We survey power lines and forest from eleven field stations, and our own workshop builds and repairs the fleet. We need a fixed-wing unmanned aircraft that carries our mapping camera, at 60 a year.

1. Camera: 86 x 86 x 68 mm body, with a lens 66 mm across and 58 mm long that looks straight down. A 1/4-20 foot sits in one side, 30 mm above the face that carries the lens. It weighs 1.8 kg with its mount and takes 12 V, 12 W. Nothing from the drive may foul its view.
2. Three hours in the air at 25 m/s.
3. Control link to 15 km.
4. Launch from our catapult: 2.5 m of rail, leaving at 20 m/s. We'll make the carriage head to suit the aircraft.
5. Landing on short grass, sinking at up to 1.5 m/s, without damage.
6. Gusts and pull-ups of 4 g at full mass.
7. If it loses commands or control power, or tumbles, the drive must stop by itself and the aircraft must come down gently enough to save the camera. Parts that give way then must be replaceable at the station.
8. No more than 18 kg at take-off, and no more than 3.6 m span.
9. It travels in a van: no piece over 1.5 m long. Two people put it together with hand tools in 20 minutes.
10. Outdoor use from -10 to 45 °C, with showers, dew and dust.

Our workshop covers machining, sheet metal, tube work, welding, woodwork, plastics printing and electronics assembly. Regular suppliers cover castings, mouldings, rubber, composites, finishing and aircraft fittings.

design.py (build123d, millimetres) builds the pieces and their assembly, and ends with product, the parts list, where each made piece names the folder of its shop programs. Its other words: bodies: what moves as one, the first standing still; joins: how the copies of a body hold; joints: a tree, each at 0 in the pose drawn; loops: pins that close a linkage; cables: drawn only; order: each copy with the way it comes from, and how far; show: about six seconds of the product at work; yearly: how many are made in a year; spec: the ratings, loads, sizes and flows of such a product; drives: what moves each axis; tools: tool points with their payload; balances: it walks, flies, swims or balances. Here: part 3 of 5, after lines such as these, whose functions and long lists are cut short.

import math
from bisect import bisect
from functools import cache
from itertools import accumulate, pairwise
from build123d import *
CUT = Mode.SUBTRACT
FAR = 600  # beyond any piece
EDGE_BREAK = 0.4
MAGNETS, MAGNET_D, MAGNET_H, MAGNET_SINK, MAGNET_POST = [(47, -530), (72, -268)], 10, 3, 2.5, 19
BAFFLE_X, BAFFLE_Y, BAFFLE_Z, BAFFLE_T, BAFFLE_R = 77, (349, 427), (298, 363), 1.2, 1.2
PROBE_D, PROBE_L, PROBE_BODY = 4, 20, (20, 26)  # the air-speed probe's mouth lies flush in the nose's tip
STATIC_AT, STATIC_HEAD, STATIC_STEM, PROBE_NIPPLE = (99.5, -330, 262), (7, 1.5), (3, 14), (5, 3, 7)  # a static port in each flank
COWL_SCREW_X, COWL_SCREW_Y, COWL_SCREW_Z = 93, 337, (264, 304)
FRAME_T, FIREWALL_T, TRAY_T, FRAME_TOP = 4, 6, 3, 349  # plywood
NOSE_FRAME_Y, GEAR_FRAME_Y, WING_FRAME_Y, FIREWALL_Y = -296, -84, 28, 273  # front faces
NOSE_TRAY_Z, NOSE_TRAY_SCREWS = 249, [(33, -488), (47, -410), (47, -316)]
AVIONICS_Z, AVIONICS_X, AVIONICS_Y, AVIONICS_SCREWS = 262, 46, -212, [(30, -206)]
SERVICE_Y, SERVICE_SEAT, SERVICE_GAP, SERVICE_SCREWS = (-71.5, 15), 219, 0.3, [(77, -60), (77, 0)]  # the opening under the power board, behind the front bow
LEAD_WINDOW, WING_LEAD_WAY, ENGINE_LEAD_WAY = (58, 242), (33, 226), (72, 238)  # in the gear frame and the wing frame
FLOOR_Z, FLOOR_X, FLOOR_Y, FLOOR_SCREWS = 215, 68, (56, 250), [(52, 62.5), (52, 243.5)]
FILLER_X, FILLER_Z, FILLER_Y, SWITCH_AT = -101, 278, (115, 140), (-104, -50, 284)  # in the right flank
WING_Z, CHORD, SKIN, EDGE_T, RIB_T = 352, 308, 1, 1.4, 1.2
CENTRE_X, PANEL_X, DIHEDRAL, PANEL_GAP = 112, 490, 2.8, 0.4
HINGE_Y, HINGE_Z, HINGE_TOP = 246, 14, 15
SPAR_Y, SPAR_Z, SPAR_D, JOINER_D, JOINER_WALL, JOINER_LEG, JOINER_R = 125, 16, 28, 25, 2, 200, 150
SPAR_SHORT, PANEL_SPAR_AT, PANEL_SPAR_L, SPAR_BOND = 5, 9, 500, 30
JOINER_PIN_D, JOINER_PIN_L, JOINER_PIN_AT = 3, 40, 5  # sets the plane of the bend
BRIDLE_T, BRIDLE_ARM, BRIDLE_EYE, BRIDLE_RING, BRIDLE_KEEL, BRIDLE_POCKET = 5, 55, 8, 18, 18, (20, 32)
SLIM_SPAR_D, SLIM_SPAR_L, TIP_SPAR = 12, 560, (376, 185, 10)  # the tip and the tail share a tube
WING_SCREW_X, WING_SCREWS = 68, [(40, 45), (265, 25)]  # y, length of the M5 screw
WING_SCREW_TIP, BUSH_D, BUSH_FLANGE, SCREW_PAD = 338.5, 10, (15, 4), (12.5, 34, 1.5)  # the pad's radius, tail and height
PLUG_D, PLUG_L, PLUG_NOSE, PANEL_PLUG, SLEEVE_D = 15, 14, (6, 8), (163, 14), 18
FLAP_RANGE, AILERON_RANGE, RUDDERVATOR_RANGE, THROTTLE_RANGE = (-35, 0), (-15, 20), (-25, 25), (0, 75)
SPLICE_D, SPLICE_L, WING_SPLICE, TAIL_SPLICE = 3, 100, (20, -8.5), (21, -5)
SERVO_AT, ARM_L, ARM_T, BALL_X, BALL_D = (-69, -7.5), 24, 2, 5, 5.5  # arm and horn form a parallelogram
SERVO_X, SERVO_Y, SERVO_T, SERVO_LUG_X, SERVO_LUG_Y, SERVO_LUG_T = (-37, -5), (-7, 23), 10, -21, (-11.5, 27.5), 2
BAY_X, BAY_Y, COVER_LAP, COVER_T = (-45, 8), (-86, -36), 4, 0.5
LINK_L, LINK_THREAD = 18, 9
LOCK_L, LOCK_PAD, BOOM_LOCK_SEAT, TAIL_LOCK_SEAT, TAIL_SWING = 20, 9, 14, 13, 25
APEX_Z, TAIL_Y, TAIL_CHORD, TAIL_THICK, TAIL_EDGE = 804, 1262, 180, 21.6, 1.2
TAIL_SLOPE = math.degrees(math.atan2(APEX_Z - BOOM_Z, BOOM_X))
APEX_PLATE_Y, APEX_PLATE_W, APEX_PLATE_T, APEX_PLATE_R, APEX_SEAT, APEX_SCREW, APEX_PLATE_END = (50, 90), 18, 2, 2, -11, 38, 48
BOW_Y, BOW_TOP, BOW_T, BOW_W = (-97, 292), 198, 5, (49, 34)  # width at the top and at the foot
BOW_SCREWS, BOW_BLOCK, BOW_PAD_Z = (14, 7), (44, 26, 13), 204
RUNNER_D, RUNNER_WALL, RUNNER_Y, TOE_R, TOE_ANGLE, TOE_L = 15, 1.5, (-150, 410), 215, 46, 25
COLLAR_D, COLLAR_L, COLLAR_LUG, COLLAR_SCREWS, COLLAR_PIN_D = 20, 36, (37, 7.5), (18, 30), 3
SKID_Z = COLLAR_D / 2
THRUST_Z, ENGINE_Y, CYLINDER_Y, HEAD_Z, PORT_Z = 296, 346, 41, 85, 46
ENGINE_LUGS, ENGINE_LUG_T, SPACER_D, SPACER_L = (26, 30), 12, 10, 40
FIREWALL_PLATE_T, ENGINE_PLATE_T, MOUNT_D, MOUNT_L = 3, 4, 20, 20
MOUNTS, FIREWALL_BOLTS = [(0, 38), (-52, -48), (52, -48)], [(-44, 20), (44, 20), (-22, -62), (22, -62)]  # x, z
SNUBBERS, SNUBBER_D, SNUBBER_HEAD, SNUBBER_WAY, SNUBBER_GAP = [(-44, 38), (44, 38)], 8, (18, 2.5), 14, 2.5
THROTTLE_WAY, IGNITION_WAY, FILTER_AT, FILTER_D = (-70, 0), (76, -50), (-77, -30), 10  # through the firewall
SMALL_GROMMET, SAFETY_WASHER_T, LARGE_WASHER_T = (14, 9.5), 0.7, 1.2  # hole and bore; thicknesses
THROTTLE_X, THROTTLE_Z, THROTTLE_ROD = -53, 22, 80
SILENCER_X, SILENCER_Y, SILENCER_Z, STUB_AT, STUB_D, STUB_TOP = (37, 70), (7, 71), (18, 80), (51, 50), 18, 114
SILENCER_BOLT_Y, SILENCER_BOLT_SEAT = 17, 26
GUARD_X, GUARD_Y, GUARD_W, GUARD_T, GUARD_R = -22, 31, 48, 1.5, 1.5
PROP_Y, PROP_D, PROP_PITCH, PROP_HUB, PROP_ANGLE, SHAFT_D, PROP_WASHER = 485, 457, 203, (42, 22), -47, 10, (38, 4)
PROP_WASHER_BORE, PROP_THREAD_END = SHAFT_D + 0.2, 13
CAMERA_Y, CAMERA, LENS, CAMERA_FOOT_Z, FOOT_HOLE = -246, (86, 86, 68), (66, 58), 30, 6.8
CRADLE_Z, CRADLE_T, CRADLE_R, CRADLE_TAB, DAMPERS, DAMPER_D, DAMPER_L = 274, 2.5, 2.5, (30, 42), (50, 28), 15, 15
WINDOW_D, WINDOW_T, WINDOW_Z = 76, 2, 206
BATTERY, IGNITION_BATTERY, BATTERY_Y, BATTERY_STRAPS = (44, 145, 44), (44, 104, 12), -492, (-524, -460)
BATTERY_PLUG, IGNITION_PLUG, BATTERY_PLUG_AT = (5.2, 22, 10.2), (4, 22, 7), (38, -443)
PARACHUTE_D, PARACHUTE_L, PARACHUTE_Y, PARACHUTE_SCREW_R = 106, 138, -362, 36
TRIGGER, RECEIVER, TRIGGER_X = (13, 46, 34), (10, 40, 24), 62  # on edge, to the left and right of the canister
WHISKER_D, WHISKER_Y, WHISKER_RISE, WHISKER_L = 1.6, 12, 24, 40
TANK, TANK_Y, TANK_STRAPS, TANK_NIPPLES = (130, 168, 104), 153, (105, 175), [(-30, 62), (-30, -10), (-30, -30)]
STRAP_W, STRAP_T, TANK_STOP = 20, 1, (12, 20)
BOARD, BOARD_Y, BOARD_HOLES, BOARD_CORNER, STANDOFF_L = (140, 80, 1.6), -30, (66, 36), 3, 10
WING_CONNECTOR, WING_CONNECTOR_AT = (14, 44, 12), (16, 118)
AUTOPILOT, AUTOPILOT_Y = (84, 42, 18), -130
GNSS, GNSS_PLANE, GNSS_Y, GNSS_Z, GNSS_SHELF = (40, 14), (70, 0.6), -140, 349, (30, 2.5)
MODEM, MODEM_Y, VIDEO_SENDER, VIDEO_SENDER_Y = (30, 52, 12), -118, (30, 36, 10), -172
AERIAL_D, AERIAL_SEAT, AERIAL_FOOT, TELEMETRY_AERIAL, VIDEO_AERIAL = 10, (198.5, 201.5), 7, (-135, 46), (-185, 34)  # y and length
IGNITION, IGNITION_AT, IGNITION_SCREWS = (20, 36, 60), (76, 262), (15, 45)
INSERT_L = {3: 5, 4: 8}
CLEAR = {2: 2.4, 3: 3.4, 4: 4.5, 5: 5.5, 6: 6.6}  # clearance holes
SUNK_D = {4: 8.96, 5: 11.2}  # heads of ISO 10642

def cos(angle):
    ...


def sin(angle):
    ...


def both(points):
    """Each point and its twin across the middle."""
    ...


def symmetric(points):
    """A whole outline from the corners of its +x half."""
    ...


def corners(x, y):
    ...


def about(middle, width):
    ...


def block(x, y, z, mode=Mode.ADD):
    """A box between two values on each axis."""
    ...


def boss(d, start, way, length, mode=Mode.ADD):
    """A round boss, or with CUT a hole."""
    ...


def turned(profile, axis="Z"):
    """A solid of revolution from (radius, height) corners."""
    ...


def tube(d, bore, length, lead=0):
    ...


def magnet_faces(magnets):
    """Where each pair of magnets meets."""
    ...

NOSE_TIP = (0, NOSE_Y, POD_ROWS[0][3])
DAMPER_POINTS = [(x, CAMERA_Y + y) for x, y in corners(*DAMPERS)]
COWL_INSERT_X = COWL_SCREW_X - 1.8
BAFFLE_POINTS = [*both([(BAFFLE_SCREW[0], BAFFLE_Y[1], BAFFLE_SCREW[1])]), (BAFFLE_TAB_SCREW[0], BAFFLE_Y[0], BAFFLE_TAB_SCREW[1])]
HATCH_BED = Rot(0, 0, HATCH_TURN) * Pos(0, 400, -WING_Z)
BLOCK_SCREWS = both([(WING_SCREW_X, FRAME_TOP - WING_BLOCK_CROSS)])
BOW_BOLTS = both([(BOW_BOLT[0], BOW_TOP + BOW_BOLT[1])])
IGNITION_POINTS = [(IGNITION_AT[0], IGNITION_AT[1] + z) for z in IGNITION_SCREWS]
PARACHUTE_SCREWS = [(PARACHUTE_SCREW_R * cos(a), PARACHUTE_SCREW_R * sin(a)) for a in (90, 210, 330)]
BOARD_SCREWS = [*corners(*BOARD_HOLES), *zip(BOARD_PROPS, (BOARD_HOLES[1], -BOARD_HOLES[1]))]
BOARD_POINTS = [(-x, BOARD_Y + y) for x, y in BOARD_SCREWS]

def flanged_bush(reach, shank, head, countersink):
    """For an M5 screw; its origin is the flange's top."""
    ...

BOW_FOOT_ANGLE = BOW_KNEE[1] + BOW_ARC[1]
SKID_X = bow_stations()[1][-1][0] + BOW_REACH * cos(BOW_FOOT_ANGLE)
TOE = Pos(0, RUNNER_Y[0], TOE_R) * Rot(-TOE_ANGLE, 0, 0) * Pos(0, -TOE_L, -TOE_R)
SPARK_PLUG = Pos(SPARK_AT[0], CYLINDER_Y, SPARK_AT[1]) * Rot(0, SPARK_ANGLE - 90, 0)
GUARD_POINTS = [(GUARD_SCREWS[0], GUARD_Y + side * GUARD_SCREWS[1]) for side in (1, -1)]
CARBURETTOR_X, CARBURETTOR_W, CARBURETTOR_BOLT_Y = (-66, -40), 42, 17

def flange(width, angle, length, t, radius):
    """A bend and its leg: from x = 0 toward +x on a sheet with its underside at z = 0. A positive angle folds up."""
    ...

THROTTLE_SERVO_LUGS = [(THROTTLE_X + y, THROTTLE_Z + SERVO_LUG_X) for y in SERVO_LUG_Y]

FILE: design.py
@cache
def make_engine_plate():
    """x and z of the engine."""
    with BuildPart() as plate:
        with BuildSketch() as plan:
            Polygon((-63, -59), (63, -59), (63, -38), *symmetric([(35, 9), (35, 22), (55, 30), (55, 49)]), (-72, 9), (-72, -20), align=None)
            fillet(plan.vertices(), 5)
            with Locations((THROTTLE_X + sum(SERVO_Y) / 2, THROTTLE_Z + sum(SERVO_X) / 2)):  # the throttle servo lies in this notch
                Rectangle(SERVO_Y[1] - SERVO_Y[0] + 1, SERVO_X[1] - SERVO_X[0] + 1, mode=CUT)
            with Locations((4, 0)):
                Circle(18, mode=CUT)
            with Locations((0, -43)):
                SlotOverall(56, 12, mode=CUT)
            for points, d in ((MOUNTS, CLEAR[6]), (SNUBBERS, SNUBBER_WAY), (corners(*ENGINE_LUGS), CLEAR[5]), (THROTTLE_SERVO_LUGS, 2)):
                with Locations(*points):
                    Circle(d / 2, mode=CUT)
        extrude(amount=ENGINE_PLATE_T)
    return plate.part


CLINCH_D = 6.4


@cache
def make_firewall_plate():
    with BuildPart() as plate:
        with BuildSketch() as plan:
            Polygon(*symmetric([(30, -70), (64, -57), (64, -36), (53, -14), (53, 48)]), align=None)
            fillet(plan.vertices(), 6)
            with Locations((0, -14)):
                RectangleRounded(70, 60, 16, mode=CUT)
            for points, d in ((MOUNTS, CLEAR[6]), (SNUBBERS, CLEAR[5]), (FIREWALL_BOLTS, CLINCH_D)):
                with Locations(*points):
                    Circle(d / 2, mode=CUT)
        extrude(amount=FIREWALL_PLATE_T)
    return plate.part


SNUBBER_L = MOUNT_L + ENGINE_PLATE_T + SNUBBER_GAP + SNUBBER_HEAD[1]


@cache
def make_snubber():
    """Stands free in a hole of the engine plate. It limits the engine's swing, and keeps it if a rubber mount tears; its origin is its head's top."""
    return flanged_bush(SNUBBER_L, SNUBBER_D, SNUBBER_HEAD, CLEAR[5] + 0.4)


@cache
def make_engine_spacer():
    return tube(SPACER_D, CLEAR[5], SPACER_L, EDGE_BREAK)


@cache
def make_propeller_washer():
    return tube(PROP_WASHER[0], PROP_WASHER_BORE, PROP_WASHER[1], EDGE_BREAK)


BLADE_ROWS = [(14, 26, 17), (40, 28, 12), (70, 31, 8), (105, 32, 6), (145, 29, 4.6), (185, 23, 3.4), (215, 17, 2.4), (PROP_D / 2 - 0.5, 12, 1.5)]  # radius, chord, thickness


@cache
def make_propeller():
    """It turns about +y and pushes toward -y; the blades lie along z."""
    with BuildPart() as blade:
        for r, chord, thick in BLADE_ROWS:
            pitch = min(math.degrees(math.atan(PROP_PITCH / (2 * math.pi * r))), 30)
            with BuildSketch(Plane.XY.offset(r)):
                Ellipse(chord / 2, thick / 2, rotation=-pitch)
        loft()
    with BuildPart() as propeller:
        boss(PROP_HUB[0], (0, -PROP_HUB[1] / 2, 0), (0, 1, 0), PROP_HUB[1])
        with Locations(Rot(0, 0, 0), Rot(0, 180, 0)):
            add(blade.part)
        boss(SHAFT_D + 0.06, (0, -PROP_HUB[1], 0), (0, 1, 0), 2 * PROP_HUB[1], CUT)
    return propeller.part


def rubber_mount(d, length, thread, deep, stud=0):
    """A tapped hole above, a stud or a second hole below."""
    lower = [(thread / 2, 0), (thread / 2, -stud), (0, -stud)] if stud else [(thread / 2, 0), (thread / 2, deep), (0, deep)]
    return turned([*lower[::-1], (d / 2, 0), (d / 2, 2), (d / 2 - 1, length / 2), (d / 2, length - 2), (d / 2, length), (thread / 2, length),
                   (thread / 2, length - deep), (0, length - deep)])


# ---------------------------------------------------------------- Equipment

CRADLE_TAB_X = CAMERA[0] / 2 - CRADLE_R  # where the tab's bend begins


def cradle_plan():
    with BuildSketch() as plan:
        RectangleRounded(2 * DAMPERS[0] + 14, CAMERA[1], 8)
        Circle(LENS[0] / 2 + 1, mode=CUT)
        with Locations(*corners(*DAMPERS)):
            Circle(CLEAR[4] / 2, mode=CUT)
        with Locations((CRADLE_TAB_X, 0)):
            Rectangle(40, CRADLE_TAB[0] + 5, align=(Align.MIN, Align.CENTER), mode=CUT)
        with Locations(*[(CRADLE_TAB_X, side * (CRADLE_TAB[0] + 2.5) / 2) for side in (1, -1)]):  # bend reliefs
            SlotOverall(6, 2.5, mode=CUT)
    return plan.sketch


@cache
def make_camera_cradle():
    with BuildPart() as cradle:
        extrude(cradle_plan(), amount=CRADLE_T)
        with Locations((CRADLE_TAB_X, 0, 0)):
            add(flange(CRADLE_TAB[0], 90, CRADLE_TAB[1] - CRADLE_T - CRADLE_R, CRADLE_T, CRADLE_R))
        boss(FOOT_HOLE, (0, 0, CRADLE_T + CAMERA_FOOT_Z), (1, 0, 0), FAR, CUT)  # the camera's foot: 1/4-20 UNC, ISO 1222
    return cradle.part


def case(size, radius=2):
    with BuildPart() as part:
        Box(*size, align=(Align.CENTER, Align.CENTER, Align.MIN))
        fillet(part.edges().filter_by(Axis.Z), radius)
    return part.part


@cache
def make_camera():
    with BuildPart() as camera:
        Box(*CAMERA, align=(Align.CENTER, Align.CENTER, Align.MIN))
        chamfer(camera.edges(), 3)
        add(turned([(0, 0), (LENS[0] / 2 - 3, 0), (LENS[0] / 2 - 3, -12), (LENS[0] / 2, -14), (LENS[0] / 2, -LENS[1]), (LENS[0] / 2 - 4, -LENS[1]),
                    (LENS[0] / 2 - 8, 4 - LENS[1]), (0, 2 - LENS[1])]))
        boss(6.35, (CAMERA[0] / 2, 0, CAMERA_FOOT_Z), (-1, 0, 0), 8, CUT)
    return camera.part


@cache
def make_parachute():
    r = PARACHUTE_D / 2
    with BuildPart() as can:
        add(turned([(0, 0), (r - 1, 0), (r - 1, PARACHUTE_L - 14), (r, PARACHUTE_L - 14), (r, PARACHUTE_L - 4), (r - 6, PARACHUTE_L), (0, PARACHUTE_L)]))
        for x, y in PARACHUTE_SCREWS:
            boss(4, (x, y, 0), (0, 0, 1), 9, CUT)
    return can.part


@cache
def make_fuel_tank():
    with BuildPart() as tank:
        Box(*TANK, align=(Align.CENTER, Align.CENTER, Align.MIN))
        fillet(tank.edges(), 12)
        offset(amount=-1.2, mode=CUT)
        for x, y in TANK_NIPPLES:  # feed with its clunk, filler, vent
            boss(10, (x, y, TANK[2] - 1), (0, 0, 1), 4)
            boss(4, (x, y, TANK[2]), (0, 0, 1), 9)
            boss(2.5, (x, y, TANK[2] - 3), (0, 0, 1), 20, CUT)
    return tank.part


@cache
def make_tank_stop():
    """Stands under a screw of the floor, and keeps the tank from sliding at launch and landing."""
    return tube(TANK_STOP[0], CLEAR[3], TANK_STOP[1], EDGE_BREAK)


def strap(width, height, radius):
    """Round a load and the tray under it; its origin is on the tray's underside."""
    with BuildPart() as band:
        for grow, mode in ((STRAP_T, Mode.ADD), (0, CUT)):
            with BuildSketch(Plane.XZ) as loop:
                with Locations((0, height / 2)):
                    Rectangle(width + 2 * grow, height + 2 * grow)
                fillet(loop.vertices().group_by(Axis.Y)[-1], radius + grow)
            extrude(amount=STRAP_W / 2, both=True, mode=mode)
    return band.part


def battery(size):
    with BuildPart() as pack:
        Box(*size, align=(Align.CENTER, Align.CENTER, Align.MIN))
        fillet(pack.edges().filter_by(Axis.Y), 3)
    return pack.part


@cache
def make_power_board():
    with BuildPart() as board:
        with BuildSketch():
            RectangleRounded(*BOARD[:2], BOARD_CORNER)
            with Locations(*BOARD_SCREWS):
                Circle(3.2 / 2, mode=CUT)
        extrude(amount=BOARD[2])
    return board.part


@cache
def make_gnss_receiver():
    """On its ground plane, higher than the camera and far from the senders."""
    (d, high), (plane, t) = GNSS, GNSS_PLANE
    return turned([(0, 0), (plane / 2, 0), (plane / 2, t), (d / 2, t), (d / 2, high - 4), (d / 2 - 5, high), (0, high)])


def aerial(length):
    """It hangs from the belly on a threaded foot."""
    r = AERIAL_D / 2
    return turned([(0, -length), (r - 2.5, -length), (r - 1.5, 1.5 - length), (r - 1, -10), (r, -8), (r, 0), (3, 0), (3, AERIAL_FOOT), (0, AERIAL_FOOT)])


@cache
def make_telemetry_aerial():
    return aerial(TELEMETRY_AERIAL[1])


@cache
def make_video_aerial():
    return aerial(VIDEO_AERIAL[1])


@cache
def make_air_speed_probe():
    r, (d, length) = PROBE_D / 2, PROBE_BODY
    with BuildPart() as probe:
        add(turned([(0, PROBE_L), (r - 0.7, PROBE_L), (r - 0.7, 0.2), (r, 0.2), (r, PROBE_L), (d / 2 - 3, PROBE_L), (d / 2, PROBE_L + 3),
                    (d / 2, PROBE_L + length), (0, PROBE_L + length)]))
        for x, y, long in both([PROBE_NIPPLE]):  # for the static hoses
            boss(STATIC_STEM[0], (x, y, PROBE_L + length), (0, 0, 1), long)
            boss(1.5, (x, y, PROBE_L + length), (0, 0, 1), long, CUT)
    return probe.part


@cache
def make_static_port():
    (d, t), (stem, length) = STATIC_HEAD, STATIC_STEM
    return turned([(0.6, -length), (stem / 2, -length), (stem / 2, -t), (d / 2, -t), (d / 2, 0), (0.6, 0)])


def grommet(hole, bore):
    """A flanged sleeve that lines a hole in firewall or wing frame."""
    r, lip = hole / 2, 2
    with BuildPart() as ring:
        add(turned([(bore / 2, -lip), (r, -lip), (r, FIREWALL_T), (r + lip, FIREWALL_T), (r + lip, FIREWALL_T + lip), (bore / 2, FIREWALL_T + lip)]))
        ends = ring.faces().sort_by(Axis.Z)
        fillet(ends[0].edges() + ends[-1].edges(), 0.8)
    return ring.part


@cache
def make_plug():
    r, nose = PLUG_D / 2 - 0.05, PLUG_NOSE[0] / 2
    return turned([(0, -PLUG_L), (r, -PLUG_L), (r, 0), (nose, 0), (nose, PLUG_NOSE[1] - 1), (nose - 1, PLUG_NOSE[1]), (0, PLUG_NOSE[1])])


@cache
def make_receptacle():
    r, bore = PLUG_D / 2 - 0.05, PLUG_NOSE[0] / 2 + 0.05
    return turned([(0, PLUG_NOSE[1] + 1), (bore, PLUG_NOSE[1] + 1), (bore, 0.6), (bore + 0.6, 0), (r, 0), (r, PLUG_L), (0, PLUG_L)])


@cache
def make_plug_sleeve():
    """The receptacle has 0.1 of play in it, so that the joint carries the load and the contacts carry none."""
    return tube(SLEEVE_D - 0.1, PLUG_D, PLUG_L)


@cache
def make_ignition_switch():
    with BuildPart() as switch:
        block(about(0, 13), about(0, 8), (-12, -2))
        add(turned([(0, -2), (3, -2), (3, 5), (1.3, 5), (1.6, 14), (0, 15)]))
        for x in (-4.7, 4.7):
            block(about(x, 0.8), about(0, 2), (-16, -12))
    return switch.part


def bulkhead_fitting(nose):
    """Its valve is drawn shut"""
    return turned([(0, -5), (1.2, -5), (1.2, -14), (2, -14), (2, -7), (4, -7), (4, 0), (6.5, 0), (6.5, 2), *nose, (1.2, nose[-1][1]), (1.2, -2), (0, -2)])


@cache
def make_fuel_coupling():
    return bulkhead_fitting([(4, 2), (4, 7)])


@cache
def make_filler_cap():
    return turned([(0, 5.5), (4, 5.5), (4, 0), (6, 0), (6, 6), (5, 7), (0, 7)])


@cache
def make_vent_valve():
    return bulkhead_fitting([(5.5, 3)])


@cache
def make_fuel_filter():
    return turned([(1.2, -17), (2, -17), (2, -11), (FILTER_D / 2, -10), (FILTER_D / 2, 10), (2, 11), (2, 17), (1.2, 17)])


# ---------------------------------------------------------------- Standard parts

def screw(head, d, length, key, deep):
    """A head given as corners from the shank outward, with a hexagon socket."""
    top = head[-1][1]
    with BuildPart() as part:
        add(turned([(0, -length), (0.38 * d, -length), (d / 2, 0.12 * d - length), *head, (0, top)]))
        with BuildSketch(Plane.XY.offset(top)):
            RegularPolygon(key / 2, 6, major_radius=False)
        extrude(amount=-deep, mode=CUT)
    return part.part


@cache
def button_screw(d, length):
    r, high, key = {3: (2.85, 1.65, 2), 4: (3.8, 2.2, 2.5), 5: (4.75, 2.75, 3), 6: (5.25, 3.3, 4), 6.35: (5.5, 3.3, 4)}[d]
    return screw([(d / 2, 0), (r, 0), (r, 0.15 * high), (0.88 * r, 0.45 * high), (0.7 * r, 0.78 * high), (0.47 * r, high)], d, length, key, 0.6 * high)


@cache
def cap_screw(d, length):
    r = {2: 1.9, 4: 3.5, 5: 4.25}[d]
    return screw([(d / 2, 0), (r, 0), (r, 0.9 * d), (r - 0.08 * d, d)], d, length, {2: 1.5, 4: 3, 5: 4}[d], 0.55 * d)


@cache
def sunk_screw(d, length):
    return screw([(d / 2, (d - SUNK_D[d]) / 2), (SUNK_D[d] / 2, 0)], d, length, {4: 2.5, 5: 3}[d], 0.45 * d)


@cache
def make_servo_screw():
    with BuildPart() as part:
        add(turned([(0, -6.5), (0.2, -6.5), (1.1, -4.7), (1.1, 0), (2.1, 0), (2.1, 1), (1.4, 1.8), (0, 1.8)]))
        for angle in (0, 90):
            with Locations(Pos(0, 0, 1.8) * Rot(0, 0, angle)):
                Box(2, 0.5, 2, mode=CUT)
    return part.part


@cache
def nut(d, flats, high, insert=0):
    with BuildPart() as part:
        with BuildSketch():
            RegularPolygon(flats / 2, 6, major_radius=False)
        extrude(amount=high)
        if insert:
            boss(0.94 * flats, (0, 0, high), (0, 0, 1), insert)
        Hole(d / 2)
    return part.part


@cache
def heat_insert(d):
    return turned([(d / 2, -INSERT_L[d]), (d / 2 + 0.5, -INSERT_L[d]), (d / 2 + 0.5, 0), (d / 2, 0)])


@cache
def make_clinch_nut():
    return turned([(2.5, -0.9), (CLINCH_D / 2, -0.9), (CLINCH_D / 2, 0), (4.35, 0), (4.35, 2), (2.5, 2)])


@cache
def dowel(d, length, lead):
    return turned([(0, 0), (d / 2 - lead, 0), (d / 2, lead), (d / 2, length - lead), (d / 2 - lead, length), (0, length)])


@cache
def make_camera_window():
    return turned([(0, 0), (WINDOW_D / 2, 0), (WINDOW_D / 2, WINDOW_T), (0, WINDOW_T)])


@cache
def make_magnet():
    return dowel(MAGNET_D, MAGNET_H, 0.2)


@cache
def make_switch_nut():
    return nut(6, 8, 1.6)


@cache
def make_insert_m4():
    return heat_insert(4)


@cache
def make_insert_m3():
    return heat_insert(3)


@cache
def make_screw_m4x16():
    return button_screw(4, 16)


@cache
def make_countersunk_screw_m4x12():
    return sunk_screw(4, 12)


@cache
def make_screw_m5x16():
    return button_screw(5, 16)


@cache
def make_spring_pin():
    return tube(COLLAR_PIN_D, 1.8, 18, 0.3)


@cache
def make_rubber_mount():
    return rubber_mount(MOUNT_D, MOUNT_L, 6, 6)


@cache
def make_safety_washer():
    return tube(10, 6.4, SAFETY_WASHER_T)


@cache
def make_screw_m6x10():
    return button_screw(6, 10)


@cache
def make_screw_m6x8():
    return button_screw(6, 8)


@cache
def make_engine_screw():
    return cap_screw(5, 55)


@cache
def make_large_washer():
    return tube(15, 5.3, LARGE_WASHER_T)


@cache
def make_silencer_screw():
    return cap_screw(5, 35)


@cache
def make_carburettor_screw():
    return cap_screw(4, 35)


@cache
def make_screw_m3x6():
    return button_screw(3, 6)


@cache
def make_jam_nut_m3():
    return nut(3, 5.5, 1.5)


@cache
def make_lock_nut_m3():
    return nut(3, 5.5, 2.4, 1.6)


@cache
def make_throttle_servo_screw():
    return cap_screw(2, 6)


@cache
def make_propeller_nut():
    return nut(SHAFT_D, 16, 8.4, 3)


@cache
def make_screw_m3x8():
    return button_screw(3, 8)


@cache
def make_ignition_unit():
    with BuildPart() as unit:
        add(case(IGNITION))
        for z in IGNITION_SCREWS:
            boss(4, (0, -IGNITION[1] / 2, z), (0, 1, 0), 8, CUT)
    return unit.part


@cache
def make_small_grommet():
    return grommet(*SMALL_GROMMET)


@cache
def make_board_spacer():
    return tube(6, 3, STANDOFF_L)


@cache
def make_autopilot():
    return case(AUTOPILOT, 4)


@cache
def make_telemetry_modem():
    return case(MODEM)


@cache
def make_control_receiver():
    """Its two aerials stand square to each other."""
    top = RECEIVER[2]
    with BuildPart() as receiver:
        add(case(RECEIVER))
        boss(WHISKER_D, (0, WHISKER_Y, top), (0, 0, 1), WHISKER_RISE + WHISKER_L)
        with BuildLine(Plane.YZ):
            FilletPolyline((-WHISKER_Y, top), (-WHISKER_Y, top + WHISKER_RISE), (-WHISKER_Y - WHISKER_L, top + WHISKER_RISE), radius=8)
        with BuildSketch(Plane((0, -WHISKER_Y, top))):
            Circle(WHISKER_D / 2)
        sweep()
    return receiver.part


@cache
def make_video_transmitter():
    return case(VIDEO_SENDER)


@cache
def make_screw_m3x30():
    return button_screw(3, 30)


@cache
def make_tank_strap():
    return strap(TANK[0], TRAY_T + TANK[2], 12)


@cache
def make_camera_screw():
    return button_screw(6.35, 8)


@cache
def make_camera_damper():
    return rubber_mount(DAMPER_D, DAMPER_L, 4, 5, 8)


@cache
def make_screw_m4x6():
    return button_screw(4, 6)


@cache
def make_screw_m4x10():
    return button_screw(4, 10)


@cache
def make_battery():
    return battery(BATTERY)


@cache
def make_ignition_battery():
    return battery(IGNITION_BATTERY)


@cache
def make_battery_strap():
    return strap(BATTERY[0], TRAY_T + BATTERY[2] + IGNITION_BATTERY[2], 3)


@cache
def make_battery_connector():
    return case(BATTERY_PLUG, 1)


@cache
def make_ignition_connector():
    return case(IGNITION_PLUG, 1)


@cache
def make_centre_spar():
    return tube(SPAR_D, JOINER_D + 0.2, 2 * (PANEL_X - SPAR_SHORT))


@cache
def make_front_wing_screw():
    return sunk_screw(5, WING_SCREWS[0][1])


@cache
def make_rear_wing_screw():
    return sunk_screw(5, WING_SCREWS[1][1])


@cache
def make_panel_spar():
    return tube(SPAR_D, JOINER_D + 0.2, PANEL_SPAR_L)


@cache
def make_slim_spar():
    return tube(SLIM_SPAR_D, SLIM_SPAR_D - 2, SLIM_SPAR_L)


@cache
def make_joiner_pin():
    return tube(JOINER_PIN_D, 1.8, JOINER_PIN_L, 0.3)


@cache
def make_splice_rod():
    return dowel(SPLICE_D, SPLICE_L, 0.3)


@cache
def make_screw_m3x20():
    return button_screw(3, LOCK_L)


@cache
def make_screw_m4x12():
    return button_screw(4, 12)


@cache
def make_screw_m5x40():
    return button_screw(5, 40)


@cache
def make_lock_nut_m5():
    return nut(5, 8, 4.7, 1.5)


@cache
def make_washer_m4():
    return tube(9, 4.3, 0.8)


@cache
def make_aerial_nut():
    return nut(6, 8, 1.6)


@cache
def make_parachute_trigger():
    return case(TRIGGER)


@cache
def make_wing_connector():
    return case(WING_CONNECTOR, 3)


# ---------------------------------------------------------------- Where each copy stands

PLACES, PLACE_OF = {}, {}
UP, DOWN, AFT, FORWARD, LEFT, RIGHT = (0, 0, 1), (0, 0, -1), (0, 1, 0), (0, -1, 0), (1, 0, 0), (-1, 0, 0)


def copies(piece, *places):
    """Notes where copies of a piece stand, and gives their names."""
    names = [f"{piece}-{len(PLACES.get(piece, [])) + k}" for k in range(1, len(places) + 1)]
    PLACES.setdefault(piece, []).extend(places)
    PLACE_OF.update(zip(names, places))
    return names


def one(piece, place=Location()):
    return copies(piece, place)[0]


def facing(point, way):
    return Plane(point, z_dir=way).location


def sided(place, side, flip="y"):
    """On the right side: the twin of a place, for a piece that is symmetric along its own axis flip."""
    if side > 0:
        return place
    plane = Plane(place)
    origin, x, z = (Vector(-v.X, v.Y, v.Z) for v in (plane.origin, plane.x_dir, plane.z_dir))
    return Plane(origin, -x if flip == "x" else x, -z if flip == "z" else z).location


def way_of(place, way=UP):
    return tuple(round(v, 5) for v in (place * Pos(way)).position - place.position)


def point_of(place, point=(0, 0, 0)):
    return tuple(round(v, 4) for v in (place * Pos(point)).position)


def put(names, way=None, travel=30, **more):
    return {"put": [names] if isinstance(names, str) else list(names), **({"from": way, "travel": travel} if way else {}), **more}


def drive_in(names, travel=25):
    """Screws, nuts and inserts come along their own axes."""
    ways = {}
    for name in names:
        ways.setdefault(way_of(PLACE_OF[name]), []).append(name)
    return [put(group, way, travel) for way, group in ways.items()]


def group(name, members, way=None, travel=30, **more):
    return [{"group": name, "steps": members}, put("@" + name, way, travel, **more)]


def join(how, piece, *others):
    JOINS.extend([other, piece, how] for other in others)


def inserts(holder, places, d=3):
    names = copies(f"Insert M{d}", *places)
    join("press", holder, *names)  # knurled, and melted in with an iron
    return names


def upright(y):
    """For a plate drawn in x and z, whose rear face stands at y."""
    return Plane.XZ.offset(-y).location


JOINS, JOINTS, LOOPS, DRIVES, BODIES, LEADS = [], [], [], [], {"frame": []}, {}
SIDES = {1: "Left", -1: "Right"}
SERVO_TORQUE, SERVO_SPEED = 1.2, 400  # N m, degrees a second


def linkage(name, frame, side, servo_at, rod_piece, travel, lean=0, case_turn=0):
    """Servo, arm, rod and ball links of one axis, in its hinge frame; gives the servo case's place, and the steps for the servo and for the rod."""
    servo = frame * Pos(0, *servo_at)
    arm, horn = servo * Rot(lean, 0, 0), frame * Rot(lean, 0, 0)
    tips = [lever * Pos(BALL_X, 0, -ARM_L) for lever in (arm, horn)]
    heading = math.degrees(math.atan2(-servo_at[1], -servo_at[0])) - lean
    case_place = servo * Rot(case_turn, 0, 0)
    case, output = one("Servo case", sided(case_place, side, "z")), one("Servo output", sided(arm, side))
    lever, lever_screw = one("Servo arm", sided(arm, side)), one("Screw M3x6, thread lock", sided(arm * facing((ARM_T / 2, 0, 0), LEFT), side))
    balls = copies("Link ball", *[sided(tip, side) for tip in tips])
    sockets = copies("Link socket", *[sided(tip * Rot(heading + turn, 0, 0), side, "z") for tip, turn in zip(tips, (0, 180))])
    rod = one(rod_piece, sided(tips[0] * Rot(heading, 0, 0), side, "z"))
    jam_nuts = copies("Jam nut M3", *[PLACE_OF[socket] * facing((0, LINK_L, 0), AFT) for socket in sockets])
    nuts = copies("Lock nut M3", *[sided(tip * facing((-BALL_X - ARM_T / 2, 0, 0), RIGHT), side) for tip in tips])
    outward = way_of(sided(frame, side), LEFT)
    axis = tuple(side * v for v in outward)  # a positive angle lifts the trailing edge on both sides
    BODIES[name] = [balls[1], nuts[1]]
    BODIES[name + " servo"] = [output, lever, lever_screw, balls[0], nuts[0]]
    BODIES[name + " rod"] = [*sockets, *jam_nuts, rod]
    JOINTS.extend([
        {"name": name, "type": "hinge", "on": "frame", "moves": name, "at": point_of(sided(frame, side)), "axis": axis, "range": list(travel)},
        {"name": name + " servo", "type": "hinge", "on": "frame", "moves": name + " servo", "at": point_of(sided(servo * Pos(SERVO_X[1], 0, 0), side)), "axis": axis},
        # A ball link, which in this flat linkage turns about one axis
        {"name": name + " rod", "type": "hinge", "on": name + " servo", "moves": name + " rod", "at": point_of(PLACE_OF[balls[0]]), "axis": axis}])
    LOOPS.append({"between": [name + " rod", name], "type": "ball", "at": point_of(PLACE_OF[balls[1]]), "axis": axis})
    DRIVES.append({"joint": name, "by": [case, output], "rated": SERVO_TORQUE / 3, "peak": SERVO_TORQUE, "speed": SERVO_SPEED})
    LEADS[name] = sided(case_place * Pos(SERVO_X[0], 8, 0), side, "z")
    servo_steps = [put([case, output]), put(lever, outward, 10), *drive_in([lever_screw], 10)]
    rod_steps = [put(rod), *[put(jam_nut, way_of(PLACE_OF[jam_nut], DOWN), 14) for jam_nut in jam_nuts],
                 *[put([ball, socket], way_of(PLACE_OF[socket], FORWARD), 12) for ball, socket in zip(balls, sockets)]]
    return case_place, servo_steps, [*group(name + " rod", rod_steps, outward, 8), *drive_in(nuts, 8)]


def surface(name, side, line, horn_x, hinges, leaves, travel, halves, splice=None):
    """Hinges, horn, servo and cover of a control surface. halves: the moving pieces, then the fixed ones that bear them, each as (copy, where it ends); gives its steps."""
    frame = line * Pos(horn_x, 0, 0)
    case_place, servo_steps, rod_steps = linkage(name, frame, side, SERVO_AT, "Surface rod", travel)
    under, along = way_of(sided(frame, side), DOWN), way_of(sided(frame, side), LEFT)
    moving, fixed = halves
    members = [put(moving[0][0])]
    if splice:
        rod = one("Splice rod", sided(line * facing((moving[0][1] - SPLICE_L / 2, *splice), LEFT), side))
        join("glue", rod, *(half for half, _ in moving))
        join("glue", *(half for half, _ in moving))
        members += [put(rod, along, SPLICE_L), put(moving[1][0], along, SPLICE_L)]
        BODIES[name].append(rod)

    def holder(pieces, x):
        return next(piece for piece, end in pieces if x < end)

    for x in hinges:
        pair = [one(piece, sided(line * Pos(x, 0, 0) * Rot(turn, 0, 0), side, "x")) for piece, turn in zip(("Hinge fixed leaf", "Hinge moving leaf"), leaves)]
        join("glue", holder(fixed, x), pair[0])
        join("glue", holder(moving, x), pair[1])
        members.append(put(pair, way_of(PLACE_OF[pair[1]], FORWARD)))
        BODIES[name].append(pair[1])
    horn = one("Horn", sided(frame, side, "x"))
    cover = one("Servo cover", sided(frame * Pos(0, 0, COVER_T / 2 - HINGE_Z), side, "z"))
    screws = copies("Servo screw", *[sided(case_place * facing((SERVO_LUG_X, y, -SERVO_LUG_T / 2), DOWN), side) for y in SERVO_LUG_Y])
    join("glue", holder(moving, horn_x), horn)
    join("glue", holder(fixed, horn_x), cover)  # tape, which peels off
    BODIES[name] += [horn, *(half for half, _ in moving)]
    return [*group(name, [*members, put(horn, under, 15)], way_of(PLACE_OF[pair[0]], FORWARD), 70),
            *group(name + " servo", servo_steps, under), *drive_in(screws), put(cover, under), *rod_steps]


def plug_pair(place, plug_in, receptacle_in):
    """Gives the steps for the plug, and for the receptacle in its sleeve."""
    plug, receptacle, sleeve = one("Plug", place), one("Receptacle", place), one("Plug sleeve", place)
    join("glue", plug_in, plug)
    join("glue", sleeve, receptacle, receptacle_in)
    return put(plug, way_of(place)), group(receptacle, [put(sleeve), put(receptacle, way_of(place, DOWN), 20)], way_of(place, DOWN), 150)


def groove_lock(holder, place):
    """Gives the steps for the insert, and for the screw that locks a boom's sleeve."""
    return drive_in(inserts(holder, [place])), drive_in(copies("Screw M3x20, thread lock", place))


# Pod shells with their frames
nose, mid, rear, cowl = one("Nose shell"), one("Mid shell"), one("Rear shell"), one("Cowl")
hatch = one("Hatch", HATCH_BED.inverse())
nose_frame, gear_frame, wing_frame = (one(piece, upright(y + FRAME_T)) for piece, y in
                                      (("Nose frame", NOSE_FRAME_Y), ("Gear frame", GEAR_FRAME_Y), ("Wing frame", WING_FRAME_Y)))
firewall = one("Firewall", upright(FIREWALL_Y + FIREWALL_T))
bow_blocks = copies("Bow block", *[Pos(0, y, BOW_TOP) * Rot(0, 0, turn) for y, turn in zip(BOW_Y, (0, 180))])
window = one("Camera window", Pos(0, CAMERA_Y, WINDOW_Z))
pod_magnets, hatch_magnets = (copies("Magnet", *[Pos(x, y, z - sunk) for x, y, z in magnet_faces(MAGNETS)]) for sunk in (MAGNET_H, 0))
probe = one("Air speed probe", Plane(NOSE_TIP, RIGHT, AFT).location)
static_ports = copies("Static port", *[facing((side * STATIC_AT[0], *STATIC_AT[1:]), (side, 0, 0)) for side in SIDES])
board_tray = one("Board tray", Pos(0, 0, AVIONICS_Z))
standoffs = copies("Board spacer", *[Pos(x, y, AVIONICS_Z - STANDOFF_L) for x, y in BOARD_POINTS])
board_screws = [copies("Screw M3x6, thread lock", *[facing((x, y, z), way) for x, y in BOARD_POINTS])
                for z, way in ((AVIONICS_Z + TRAY_T, UP), (AVIONICS_Z - STANDOFF_L - BOARD[2], DOWN))]
join("glue", mid, nose, rear, gear_frame, bow_blocks[0], window, *pod_magnets[2:])
join("glue", nose, nose_frame, probe, *static_ports, *pod_magnets[:2])
join("glue", rear, wing_frame, firewall, bow_blocks[1])
join("glue", gear_frame, bow_blocks[0], board_tray)
join("glue", wing_frame, board_tray)
join("glue", firewall, bow_blocks[1])
join("glue", hatch, *hatch_magnets)
for pair in zip(pod_magnets, hatch_magnets):
    join("magnet", *pair)


def wing_blocks(frame, y, face, way):
    blocks = copies("Wing block", *[Pos(x, y, FRAME_TOP) for x, _ in BLOCK_SCREWS])
    screws = copies("Screw M4x16, thread lock", *[facing((x, face, z), way) for x, z in BLOCK_SCREWS])
    join("glue", frame, *blocks)
    return [put(frame), put(blocks, tuple(-v for v in way)), *drive_in(screws)]


def through_plywood(points, face, way):
    """M5 screws on large washers."""
    washers = copies("Large washer", *[facing((x, face, z), way) for x, z in points])
    return [*drive_in(washers), *drive_in(copies("Screw M5x16, thread lock", *[PLACE_OF[washer] * Pos(0, 0, LARGE_WASHER_T) for washer in washers]))]


def grommets_in(frame, face, points):
    names = copies("Small grommet", *[facing((x, face - FIREWALL_T, z), AFT) for x, z in points])
    join("glue", frame, *names)  # and filled with fuel-proof sealant round the leads
    return names


def post_inserts(shell, points, z, d=3):
    return drive_in(inserts(shell, [Pos(x, y, z) for x, y in points], d))


def tray_screws(points, z):
    return drive_in(copies("Screw M3x8, thread lock", *[Pos(x, y, z + TRAY_T) for x, y in points]))


switch, switch_nut = (one(piece, facing(SWITCH_AT, RIGHT)) for piece in ("Ignition switch", "Switch nut"))
filler, vent = (one(piece, facing((FILLER_X, y, FILLER_Z), RIGHT)) for piece, y in zip(("Fuel coupling", "Vent valve"), FILLER_Y))
filler_cap = one("Filler cap", PLACE_OF[filler] * Pos(0, 0, 2))
join("glue", rear, filler, vent)
aerials = [one(piece, Pos(0, y, AERIAL_SEAT[0])) for piece, (y, _) in (("Telemetry aerial", TELEMETRY_AERIAL), ("Video aerial", VIDEO_AERIAL))]
aerial_nuts = copies("Aerial nut", *[PLACE_OF[foot] * Pos(0, 0, AERIAL_SEAT[1] - AERIAL_SEAT[0]) for foot in aerials])
service_inserts = inserts(mid, [facing((x, y, SERVICE_SEAT), DOWN) for x, y in both(SERVICE_SCREWS)])
frame_grommets = grommets_in(wing_frame, WING_FRAME_Y + FRAME_T, both([WING_LEAD_WAY, ENGINE_LEAD_WAY]))
ORDER = [
    put(mid), *post_inserts(mid, DAMPER_POINTS, CRADLE_Z - DAMPER_L, 4), *post_inserts(mid, both(AVIONICS_SCREWS), AVIONICS_Z), *drive_in(service_inserts),
    put(aerials, DOWN), *drive_in(aerial_nuts), put(bow_blocks[0], path=[(0, 0, 35), (0, 160, 0)]), put(gear_frame, AFT, 130),
    *through_plywood(BOW_BOLTS, GEAR_FRAME_Y + FRAME_T, AFT), put(switch, path=[(30, 0, 0), (0, 100, 0)]), *drive_in([switch_nut]),
    *group("board tray", [put(board_tray), put(standoffs, DOWN), *drive_in(board_screws[0])], AFT, 130), put(window, UP, 20), put(pod_magnets[2:], UP),
    *group("nose", [put(nose), *post_inserts(nose, both(NOSE_TRAY_SCREWS), NOSE_TRAY_Z), put(nose_frame, AFT), put(probe, AFT, 400),
                    *drive_in(static_ports), put(pod_magnets[:2], UP)], FORWARD),
    *group("rear", [put(rear), *post_inserts(rear, both(FLOOR_SCREWS), FLOOR_Z),
                    *group("wing frame", [*wing_blocks(wing_frame, WING_SCREWS[0][0], WING_FRAME_Y, FORWARD), put(frame_grommets, AFT)], FORWARD, 50),
                    *group("firewall", wing_blocks(firewall, WING_SCREWS[1][0], FIREWALL_Y + FIREWALL_T, AFT), AFT, 100),
                    put(bow_blocks[1], path=[(0, 0, 15), (0, 100, 0)]), *through_plywood(BOW_BOLTS, FIREWALL_Y, FORWARD),
                    put([filler, vent], RIGHT), *drive_in([filler_cap])], AFT)]

# Skid gear
for y in BOW_Y:
    bow, members = one("Bow", Pos(0, y, BOW_TOP)), []
    for turn in (0, 180):
        place = Pos(0, y, 0) * Rot(0, 0, turn) * Plane((SKID_X, 0, SKID_Z), (cos(BOW_FOOT_ANGLE), 0, -sin(BOW_FOOT_ANGLE)), FORWARD).location
        screws = copies("Countersunk screw M4x12, thread lock", *[place * facing((-s, BOW_T / 2, 0), AFT) for s in COLLAR_SCREWS])
        members += [put(one("Collar", place), way_of(place, FORWARD)), *drive_in(screws)]
    ORDER += group(bow, [put(bow), *members], DOWN)
    ORDER += drive_in(copies("Screw M5x16, thread lock", *[facing((x, y + dy, BOW_TOP - BOW_T), DOWN) for x, dy in corners(*BOW_SCREWS)]))

for k, side in enumerate(SIDES):
    place = Pos(side * SKID_X, 0, SKID_Z)
    runner = one("Runner", place)
    plugs = copies("Runner plug", place * TOE * facing((0, 0, 0), FORWARD), place * facing((0, RUNNER_Y[1], 0), AFT))
    pins = copies("Spring pin", *[place * facing((-side * 9, y, 0), (side, 0, 0)) for y in BOW_Y])
    join("glue", runner, *plugs)
    for pin, collar in zip(pins, (k + 1, k + 3)):
        join("press", f"Collar-{collar}", pin)
    ORDER += [put(runner, FORWARD, 560), *drive_in(plugs), *drive_in(pins)]

# Engine on its mount, with the throttle
ENGINE = Pos(0, ENGINE_Y, THRUST_Z)
plate_y = -SPACER_L - ENGINE_PLATE_T  # the engine plate's front face, from the engine
engine, crank = one("Engine", ENGINE), one("Crankshaft", ENGINE)
engine_plate = one("Engine plate", ENGINE * upright(-SPACER_L))
firewall_plate = one("Firewall plate", ENGINE * upright(plate_y - MOUNT_L))
mounts = copies("Rubber mount", *[ENGINE * facing((x, plate_y - MOUNT_L, z), AFT) for x, z in MOUNTS])
safety_washers = copies("Safety washer", *[ENGINE * facing((x, -SPACER_L, z), AFT) for x, z in MOUNTS])
mount_screws = [copies(f"Screw M6x{length}, thread lock", *[ENGINE * facing((x, y, z), way) for x, z in MOUNTS])
                for length, y, way in ((10, SAFETY_WASHER_T - SPACER_L, AFT), (8, plate_y - MOUNT_L - FIREWALL_PLATE_T, FORWARD))]
spacers = copies("Engine spacer", *[ENGINE * facing((x, -SPACER_L, z), AFT) for x, z in corners(*ENGINE_LUGS)])
engine_screws = copies("Engine screw, thread lock", *[ENGINE * facing((x, plate_y, z), FORWARD) for x, z in corners(*ENGINE_LUGS)])
clinch_nuts = copies("Clinch nut", *[ENGINE * facing((x, plate_y - MOUNT_L, z), AFT) for x, z in FIREWALL_BOLTS])
snubber_heads = [ENGINE * facing((x, plate_y - MOUNT_L + SNUBBER_L, z), AFT) for x, z in SNUBBERS]
snubbers, snubber_nuts = copies("Snubber", *snubber_heads), copies("Lock nut M5", *snubber_heads)
snubber_screws = copies("Screw M5x40", *[ENGINE * facing((x, plate_y - MOUNT_L - FIREWALL_PLATE_T, z), FORWARD) for x, z in SNUBBERS])
silencer, spark_plug = one("Silencer", ENGINE), one("Spark plug", ENGINE * SPARK_PLUG)
silencer_screws = copies("Silencer screw, thread lock", *[ENGINE * facing((SILENCER_X[0] + SILENCER_BOLT_SEAT, CYLINDER_Y + side * SILENCER_BOLT_Y, PORT_Z + 5), LEFT) for side in SIDES])
carburettor = one("Carburettor", ENGINE)
carburettor_screws = copies("Carburettor screw, thread lock", *[ENGINE * facing((CARBURETTOR_X[0], y, PORT_Z), RIGHT) for y in about(CYLINDER_Y, 2 * CARBURETTOR_BOLT_Y)])
air_filter = one("Air filter", ENGINE * facing((CARBURETTOR_X[0], CYLINDER_Y, PORT_Z), RIGHT))
guard = one("Plug guard", ENGINE * Pos(GUARD_X, GUARD_Y, HEAD_Z) * Rot(0, 0, 180))
guard_screws = copies("Screw M3x6, thread lock", *[ENGINE * Pos(x, y, HEAD_Z + GUARD_T) for x, y in GUARD_POINTS])
throttle_frame = ENGINE * Plane((THROTTLE_X, CYLINDER_Y, THROTTLE_Z), UP, LEFT).location
idle = -THROTTLE_RANGE[1] / 2
throttle_lever = one("Throttle lever", throttle_frame * Rot(idle, 0, 0))
case_place, servo_steps, rod_steps = linkage("throttle", throttle_frame, 1, (THROTTLE_ROD, 0), "Throttle rod", THROTTLE_RANGE, idle, 90)
throttle_screws = copies("Throttle servo screw, thread lock", *[ENGINE * facing((x, SERVO_LUG_T - SPACER_L, z), AFT) for x, z in THROTTLE_SERVO_LUGS])
BODIES["throttle"].append(throttle_lever)
join("press", firewall_plate, *clinch_nuts)
join("clamp", carburettor, air_filter)
PROPELLER = Pos(0, PROP_Y, THRUST_Z) * Rot(0, PROP_ANGLE, 0)
propeller = one("Propeller", PROPELLER)
propeller_washer = one("Propeller washer", PROPELLER * facing((0, PROP_HUB[1] / 2, 0), AFT))
propeller_nut = one("Propeller nut", PLACE_OF[propeller_washer] * Pos(0, 0, PROP_WASHER[1]))
BODIES["propeller"] = [crank, propeller, propeller_washer, propeller_nut]
JOINTS.append({"name": "propeller", "type": "hinge", "on": "frame", "moves": "propeller", "at": point_of(ENGINE, (0, 90, 0)), "axis": AFT})
DRIVES.append({"joint": "propeller", "by": [engine, crank], "rated": 2.6, "peak": 3, "speed": 8500 * 6})
cowl_points = both([(1, COWL_SCREW_Y, z) for z in COWL_SCREW_Z])
cowl_inserts = inserts(cowl, [facing((side * COWL_INSERT_X, y, z), (side, 0, 0)) for side, y, z in cowl_points])
cowl_screws = copies("Screw M3x8, thread lock", *[facing((side * COWL_SCREW_X, y, z), (side, 0, 0)) for side, y, z in cowl_points])
baffle = one("Baffle", upright(BAFFLE_Y[1]))
baffle_inserts = inserts(cowl, [facing(point, FORWARD) for point in BAFFLE_POINTS])
baffle_screws = copies("Screw M3x6, thread lock", *[PLACE_OF[insert] * Pos(0, 0, BAFFLE_T) for insert in baffle_inserts])
ignition = one("Ignition unit", Pos(IGNITION_AT[0], FIREWALL_Y + FIREWALL_T + IGNITION[1] / 2, IGNITION_AT[1]))  # on the engine's side, away from the tank
ignition_screws = copies("Screw M4x12, thread lock", *[facing((x, FIREWALL_Y, z), FORWARD) for x, z in IGNITION_POINTS])
fuel_filter = one("Fuel filter", facing((FILTER_AT[0], FIREWALL_Y + FIREWALL_T / 2, THRUST_Z + FILTER_AT[1]), AFT))
grommets = grommets_in(firewall, FIREWALL_Y + FIREWALL_T, [(x, THRUST_Z + z) for x, z in (FILTER_AT, THROTTLE_WAY, IGNITION_WAY)])
join("press", grommets[0], fuel_filter)
ORDER += [
    put(grommets, AFT, 100), put(fuel_filter, AFT, 100), put(ignition, path=[(-10, 0, 0), (0, 100, 0)]), put(ignition_screws, path=[(0, -40, 0), (-50, 0, 0), (0, 0, 100)]),
    *group("power unit", [
        put(engine_plate), put(mounts, FORWARD), *drive_in(safety_washers), *drive_in(mount_screws[0]),
        *group("throttle servo", servo_steps, AFT), *drive_in(throttle_screws), put(spacers, AFT),
        *group("engine", [put([engine, crank]), *drive_in([spark_plug]), put([carburettor, throttle_lever], RIGHT), *drive_in(carburettor_screws, 40),
                          put(silencer, LEFT), *drive_in(silencer_screws, 45), put(guard, UP), *drive_in(guard_screws)], AFT),
        *drive_in(engine_screws, 60), *rod_steps, put(air_filter, RIGHT),
        *group("firewall plate", [put(firewall_plate), *drive_in(clinch_nuts)], FORWARD), *drive_in(mount_screws[1]),
        put(snubbers, path=[(0, 31, 0), (0, 0, 80)]), *drive_in(snubber_screws, 45), *drive_in(snubber_nuts, 10)], AFT, 90),
    *through_plywood([(x, THRUST_Z + z) for x, z in FIREWALL_BOLTS], FIREWALL_Y, FORWARD),
    *group("cowl", [put(cowl), *drive_in(cowl_inserts), *drive_in(baffle_inserts), put(baffle, path=[(0, -10, 0), (-3, 0, 0), (0, -120, 0)]),
                    *drive_in(baffle_screws)], AFT, 190), *drive_in(cowl_screws),
    put(propeller, AFT, 50), put(propeller_washer, AFT), *drive_in([propeller_nut])]

# Avionics, tank, camera, batteries and parachute
avionics_tray, deck = one("Avionics tray", Pos(0, 0, AVIONICS_Z)), AVIONICS_Z + TRAY_T
BOARD_PLACE = Pos(0, BOARD_Y, AVIONICS_Z - STANDOFF_L) * Rot(0, 180, 0)
board, service_cover = one("Power board", BOARD_PLACE), one("Service cover")
service_screws = copies("Screw M3x8, thread lock", *[PLACE_OF[insert] * Pos(0, 0, 3) for insert in service_inserts])
autopilot, gnss = one("Autopilot", Pos(0, AUTOPILOT_Y, deck)), one("GNSS receiver", Pos(0, GNSS_Y, GNSS_Z))
radios = [one(piece, Pos(0, y, AVIONICS_Z - size[2])) for piece, size, y in
          (("Telemetry modem", MODEM, MODEM_Y), ("Video transmitter", VIDEO_SENDER, VIDEO_SENDER_Y))]
join("glue", avionics_tray, autopilot, *radios)  # damping tape, which a wire cuts
join("glue", mid, gnss)
tank_floor, tank = one("Tank floor", Pos(0, 0, FLOOR_Z)), one("Fuel tank", Pos(0, TANK_Y, FLOOR_Z + TRAY_T))
tank_top = FLOOR_Z + TRAY_T + TANK[2]
tank_stops = copies("Tank stop", *[Pos(x, y, FLOOR_Z + TRAY_T) for x, y in both(FLOOR_SCREWS)])
floor_screws = copies("Screw M3x30, thread lock", *[PLACE_OF[stop] * Pos(0, 0, TANK_STOP[1]) for stop in tank_stops])
tank_straps = copies("Tank strap", *[Pos(0, y, FLOOR_Z) for y in TANK_STRAPS])
cradle, camera = one("Camera cradle", Pos(0, CAMERA_Y, CRADLE_Z)), one("Camera", Pos(0, CAMERA_Y, CRADLE_Z + CRADLE_T))
camera_screw = one("Camera screw, thread lock", PLACE_OF[camera] * facing((CAMERA[0] / 2 + CRADLE_T, 0, CAMERA_FOOT_Z), LEFT))
dampers = copies("Camera damper", *[Pos(x, y, CRADLE_Z - DAMPER_L) for x, y in DAMPER_POINTS])
damper_screws = copies("Screw M4x6, thread lock", *[Pos(x, y, CRADLE_Z + CRADLE_T) for x, y in DAMPER_POINTS])
nose_tray, nose_deck = one("Nose tray", Pos(0, 0, NOSE_TRAY_Z)), NOSE_TRAY_Z + TRAY_T
parachute = one("Parachute", Pos(0, PARACHUTE_Y, nose_deck))
parachute_screws = copies("Screw M4x10, thread lock", *[facing((x, PARACHUTE_Y + y, NOSE_TRAY_Z), DOWN) for x, y in PARACHUTE_SCREWS])
main_battery, ignition_battery = one("Battery", Pos(0, BATTERY_Y, nose_deck)), one("Ignition battery", Pos(0, BATTERY_Y, nose_deck + BATTERY[2]))
battery_straps = copies("Battery strap", *[Pos(0, y, NOSE_TRAY_Z) for y in BATTERY_STRAPS])
for held, straps in (((tank, tank_floor), tank_straps), ((main_battery, ignition_battery, nose_tray), battery_straps)):
    for piece in held:
        join("tie", piece, *straps)  # hook and loop, drawn as closed bands
battery_plugs = [one(piece, Pos(side * BATTERY_PLUG_AT[0], BATTERY_PLUG_AT[1], nose_deck)) for piece, side in (("Battery connector", 1), ("Ignition connector", -1))]
beside_canister = [one(piece, Pos(side * TRIGGER_X, PARACHUTE_Y, nose_deck)) for piece, side in (("Parachute trigger", 1), ("Control receiver", -1))]
join("glue", nose_tray, *beside_canister)
join("glue", nose_tray, *battery_plugs)  # only the aircraft's half is fixed; each pair is drawn mated, as one piece
ORDER += [
    put(board, DOWN, 80), *drive_in(board_screws[1]), put(service_cover, DOWN), *drive_in(service_screws),
    put(gnss, path=[(0, 0, 1), (0, -110, 0), (0, 0, 80)]),
    *group("avionics", [put(avionics_tray), put(autopilot, UP), put(radios, DOWN)], path=[(0, -135, 0), (0, 0, 160)]),
    *tray_screws(both(AVIONICS_SCREWS), AVIONICS_Z),
    put(tank_floor, UP, 160), put(tank_stops, UP, 160), *drive_in(floor_screws, 35), put(tank, UP, 160), put(tank_straps, in_place="tied"),
    *drive_in(dampers), *group("camera", [put(cradle), put(camera, UP, 70), *drive_in([camera_screw])], UP, 200),
    *drive_in(damper_screws),
    *group("parachute", [put(nose_tray), put(parachute, UP), *drive_in(parachute_screws), put(battery_plugs + beside_canister, UP)], UP, 160),
    *tray_screws(both(NOSE_TRAY_SCREWS), NOSE_TRAY_Z),
    put(main_battery, path=[(0, 0, 130)]), put(ignition_battery, UP, 100), put(battery_straps, in_place="tied")]

# Centre wing
WING = Pos(0, 0, WING_Z)
centre = one("Centre wing", WING)
centre_spar = one("Centre spar", WING * facing((SPAR_SHORT - PANEL_X, SPAR_Y, SPAR_Z), LEFT))
wing_screw_places = [[Pos(side * WING_SCREW_X, y, WING_SCREW_TIP + length) for side in SIDES] for y, length in WING_SCREWS]
bushes = copies("Front wing bush", *wing_screw_places[0]) + copies("Rear wing bush", *wing_screw_places[1])
wing_screws = copies("Front wing screw, thread lock", *wing_screw_places[0]) + copies("Rear wing screw, thread lock", *wing_screw_places[1])
bridle_plate, bridle_tape = one("Bridle plate", WING * Plane((-BRIDLE_T / 2, SPAR_Y, SPAR_Z), AFT, LEFT).location), one("Bridle tape")
wing_connectors = copies("Wing connector", *[WING * Pos(x, y, -WING_CONNECTOR[2]) for x, y in both([WING_CONNECTOR_AT])])
join("glue", centre, centre_spar, bridle_plate, *bushes)
join("glue", centre, *wing_connectors)  # only the wing's half is fixed; each pair is drawn mated, as one piece
join("glue", bridle_tape, mid, centre)
centre_steps = [put(centre), put(bushes, UP, 45), put(centre_spar, LEFT, 620), put(bridle_plate, DOWN, 40), put(wing_connectors, DOWN)]
field_steps, tail_steps = [], []
PANEL = Pos(PANEL_X, 0, WING_Z) * Rot(0, -DIHEDRAL, 0)
TAIL = Pos(0, TAIL_Y, APEX_Z) * Rot(0, TAIL_SLOPE, 0)
apex = one("Apex fairing", Pos(0, TAIL_Y, APEX_Z))
apex_plates = copies("Apex plate", *[Pos(0, TAIL_Y + y, APEX_Z + APEX_SEAT / cos(TAIL_SLOPE)) for y in APEX_PLATE_Y])
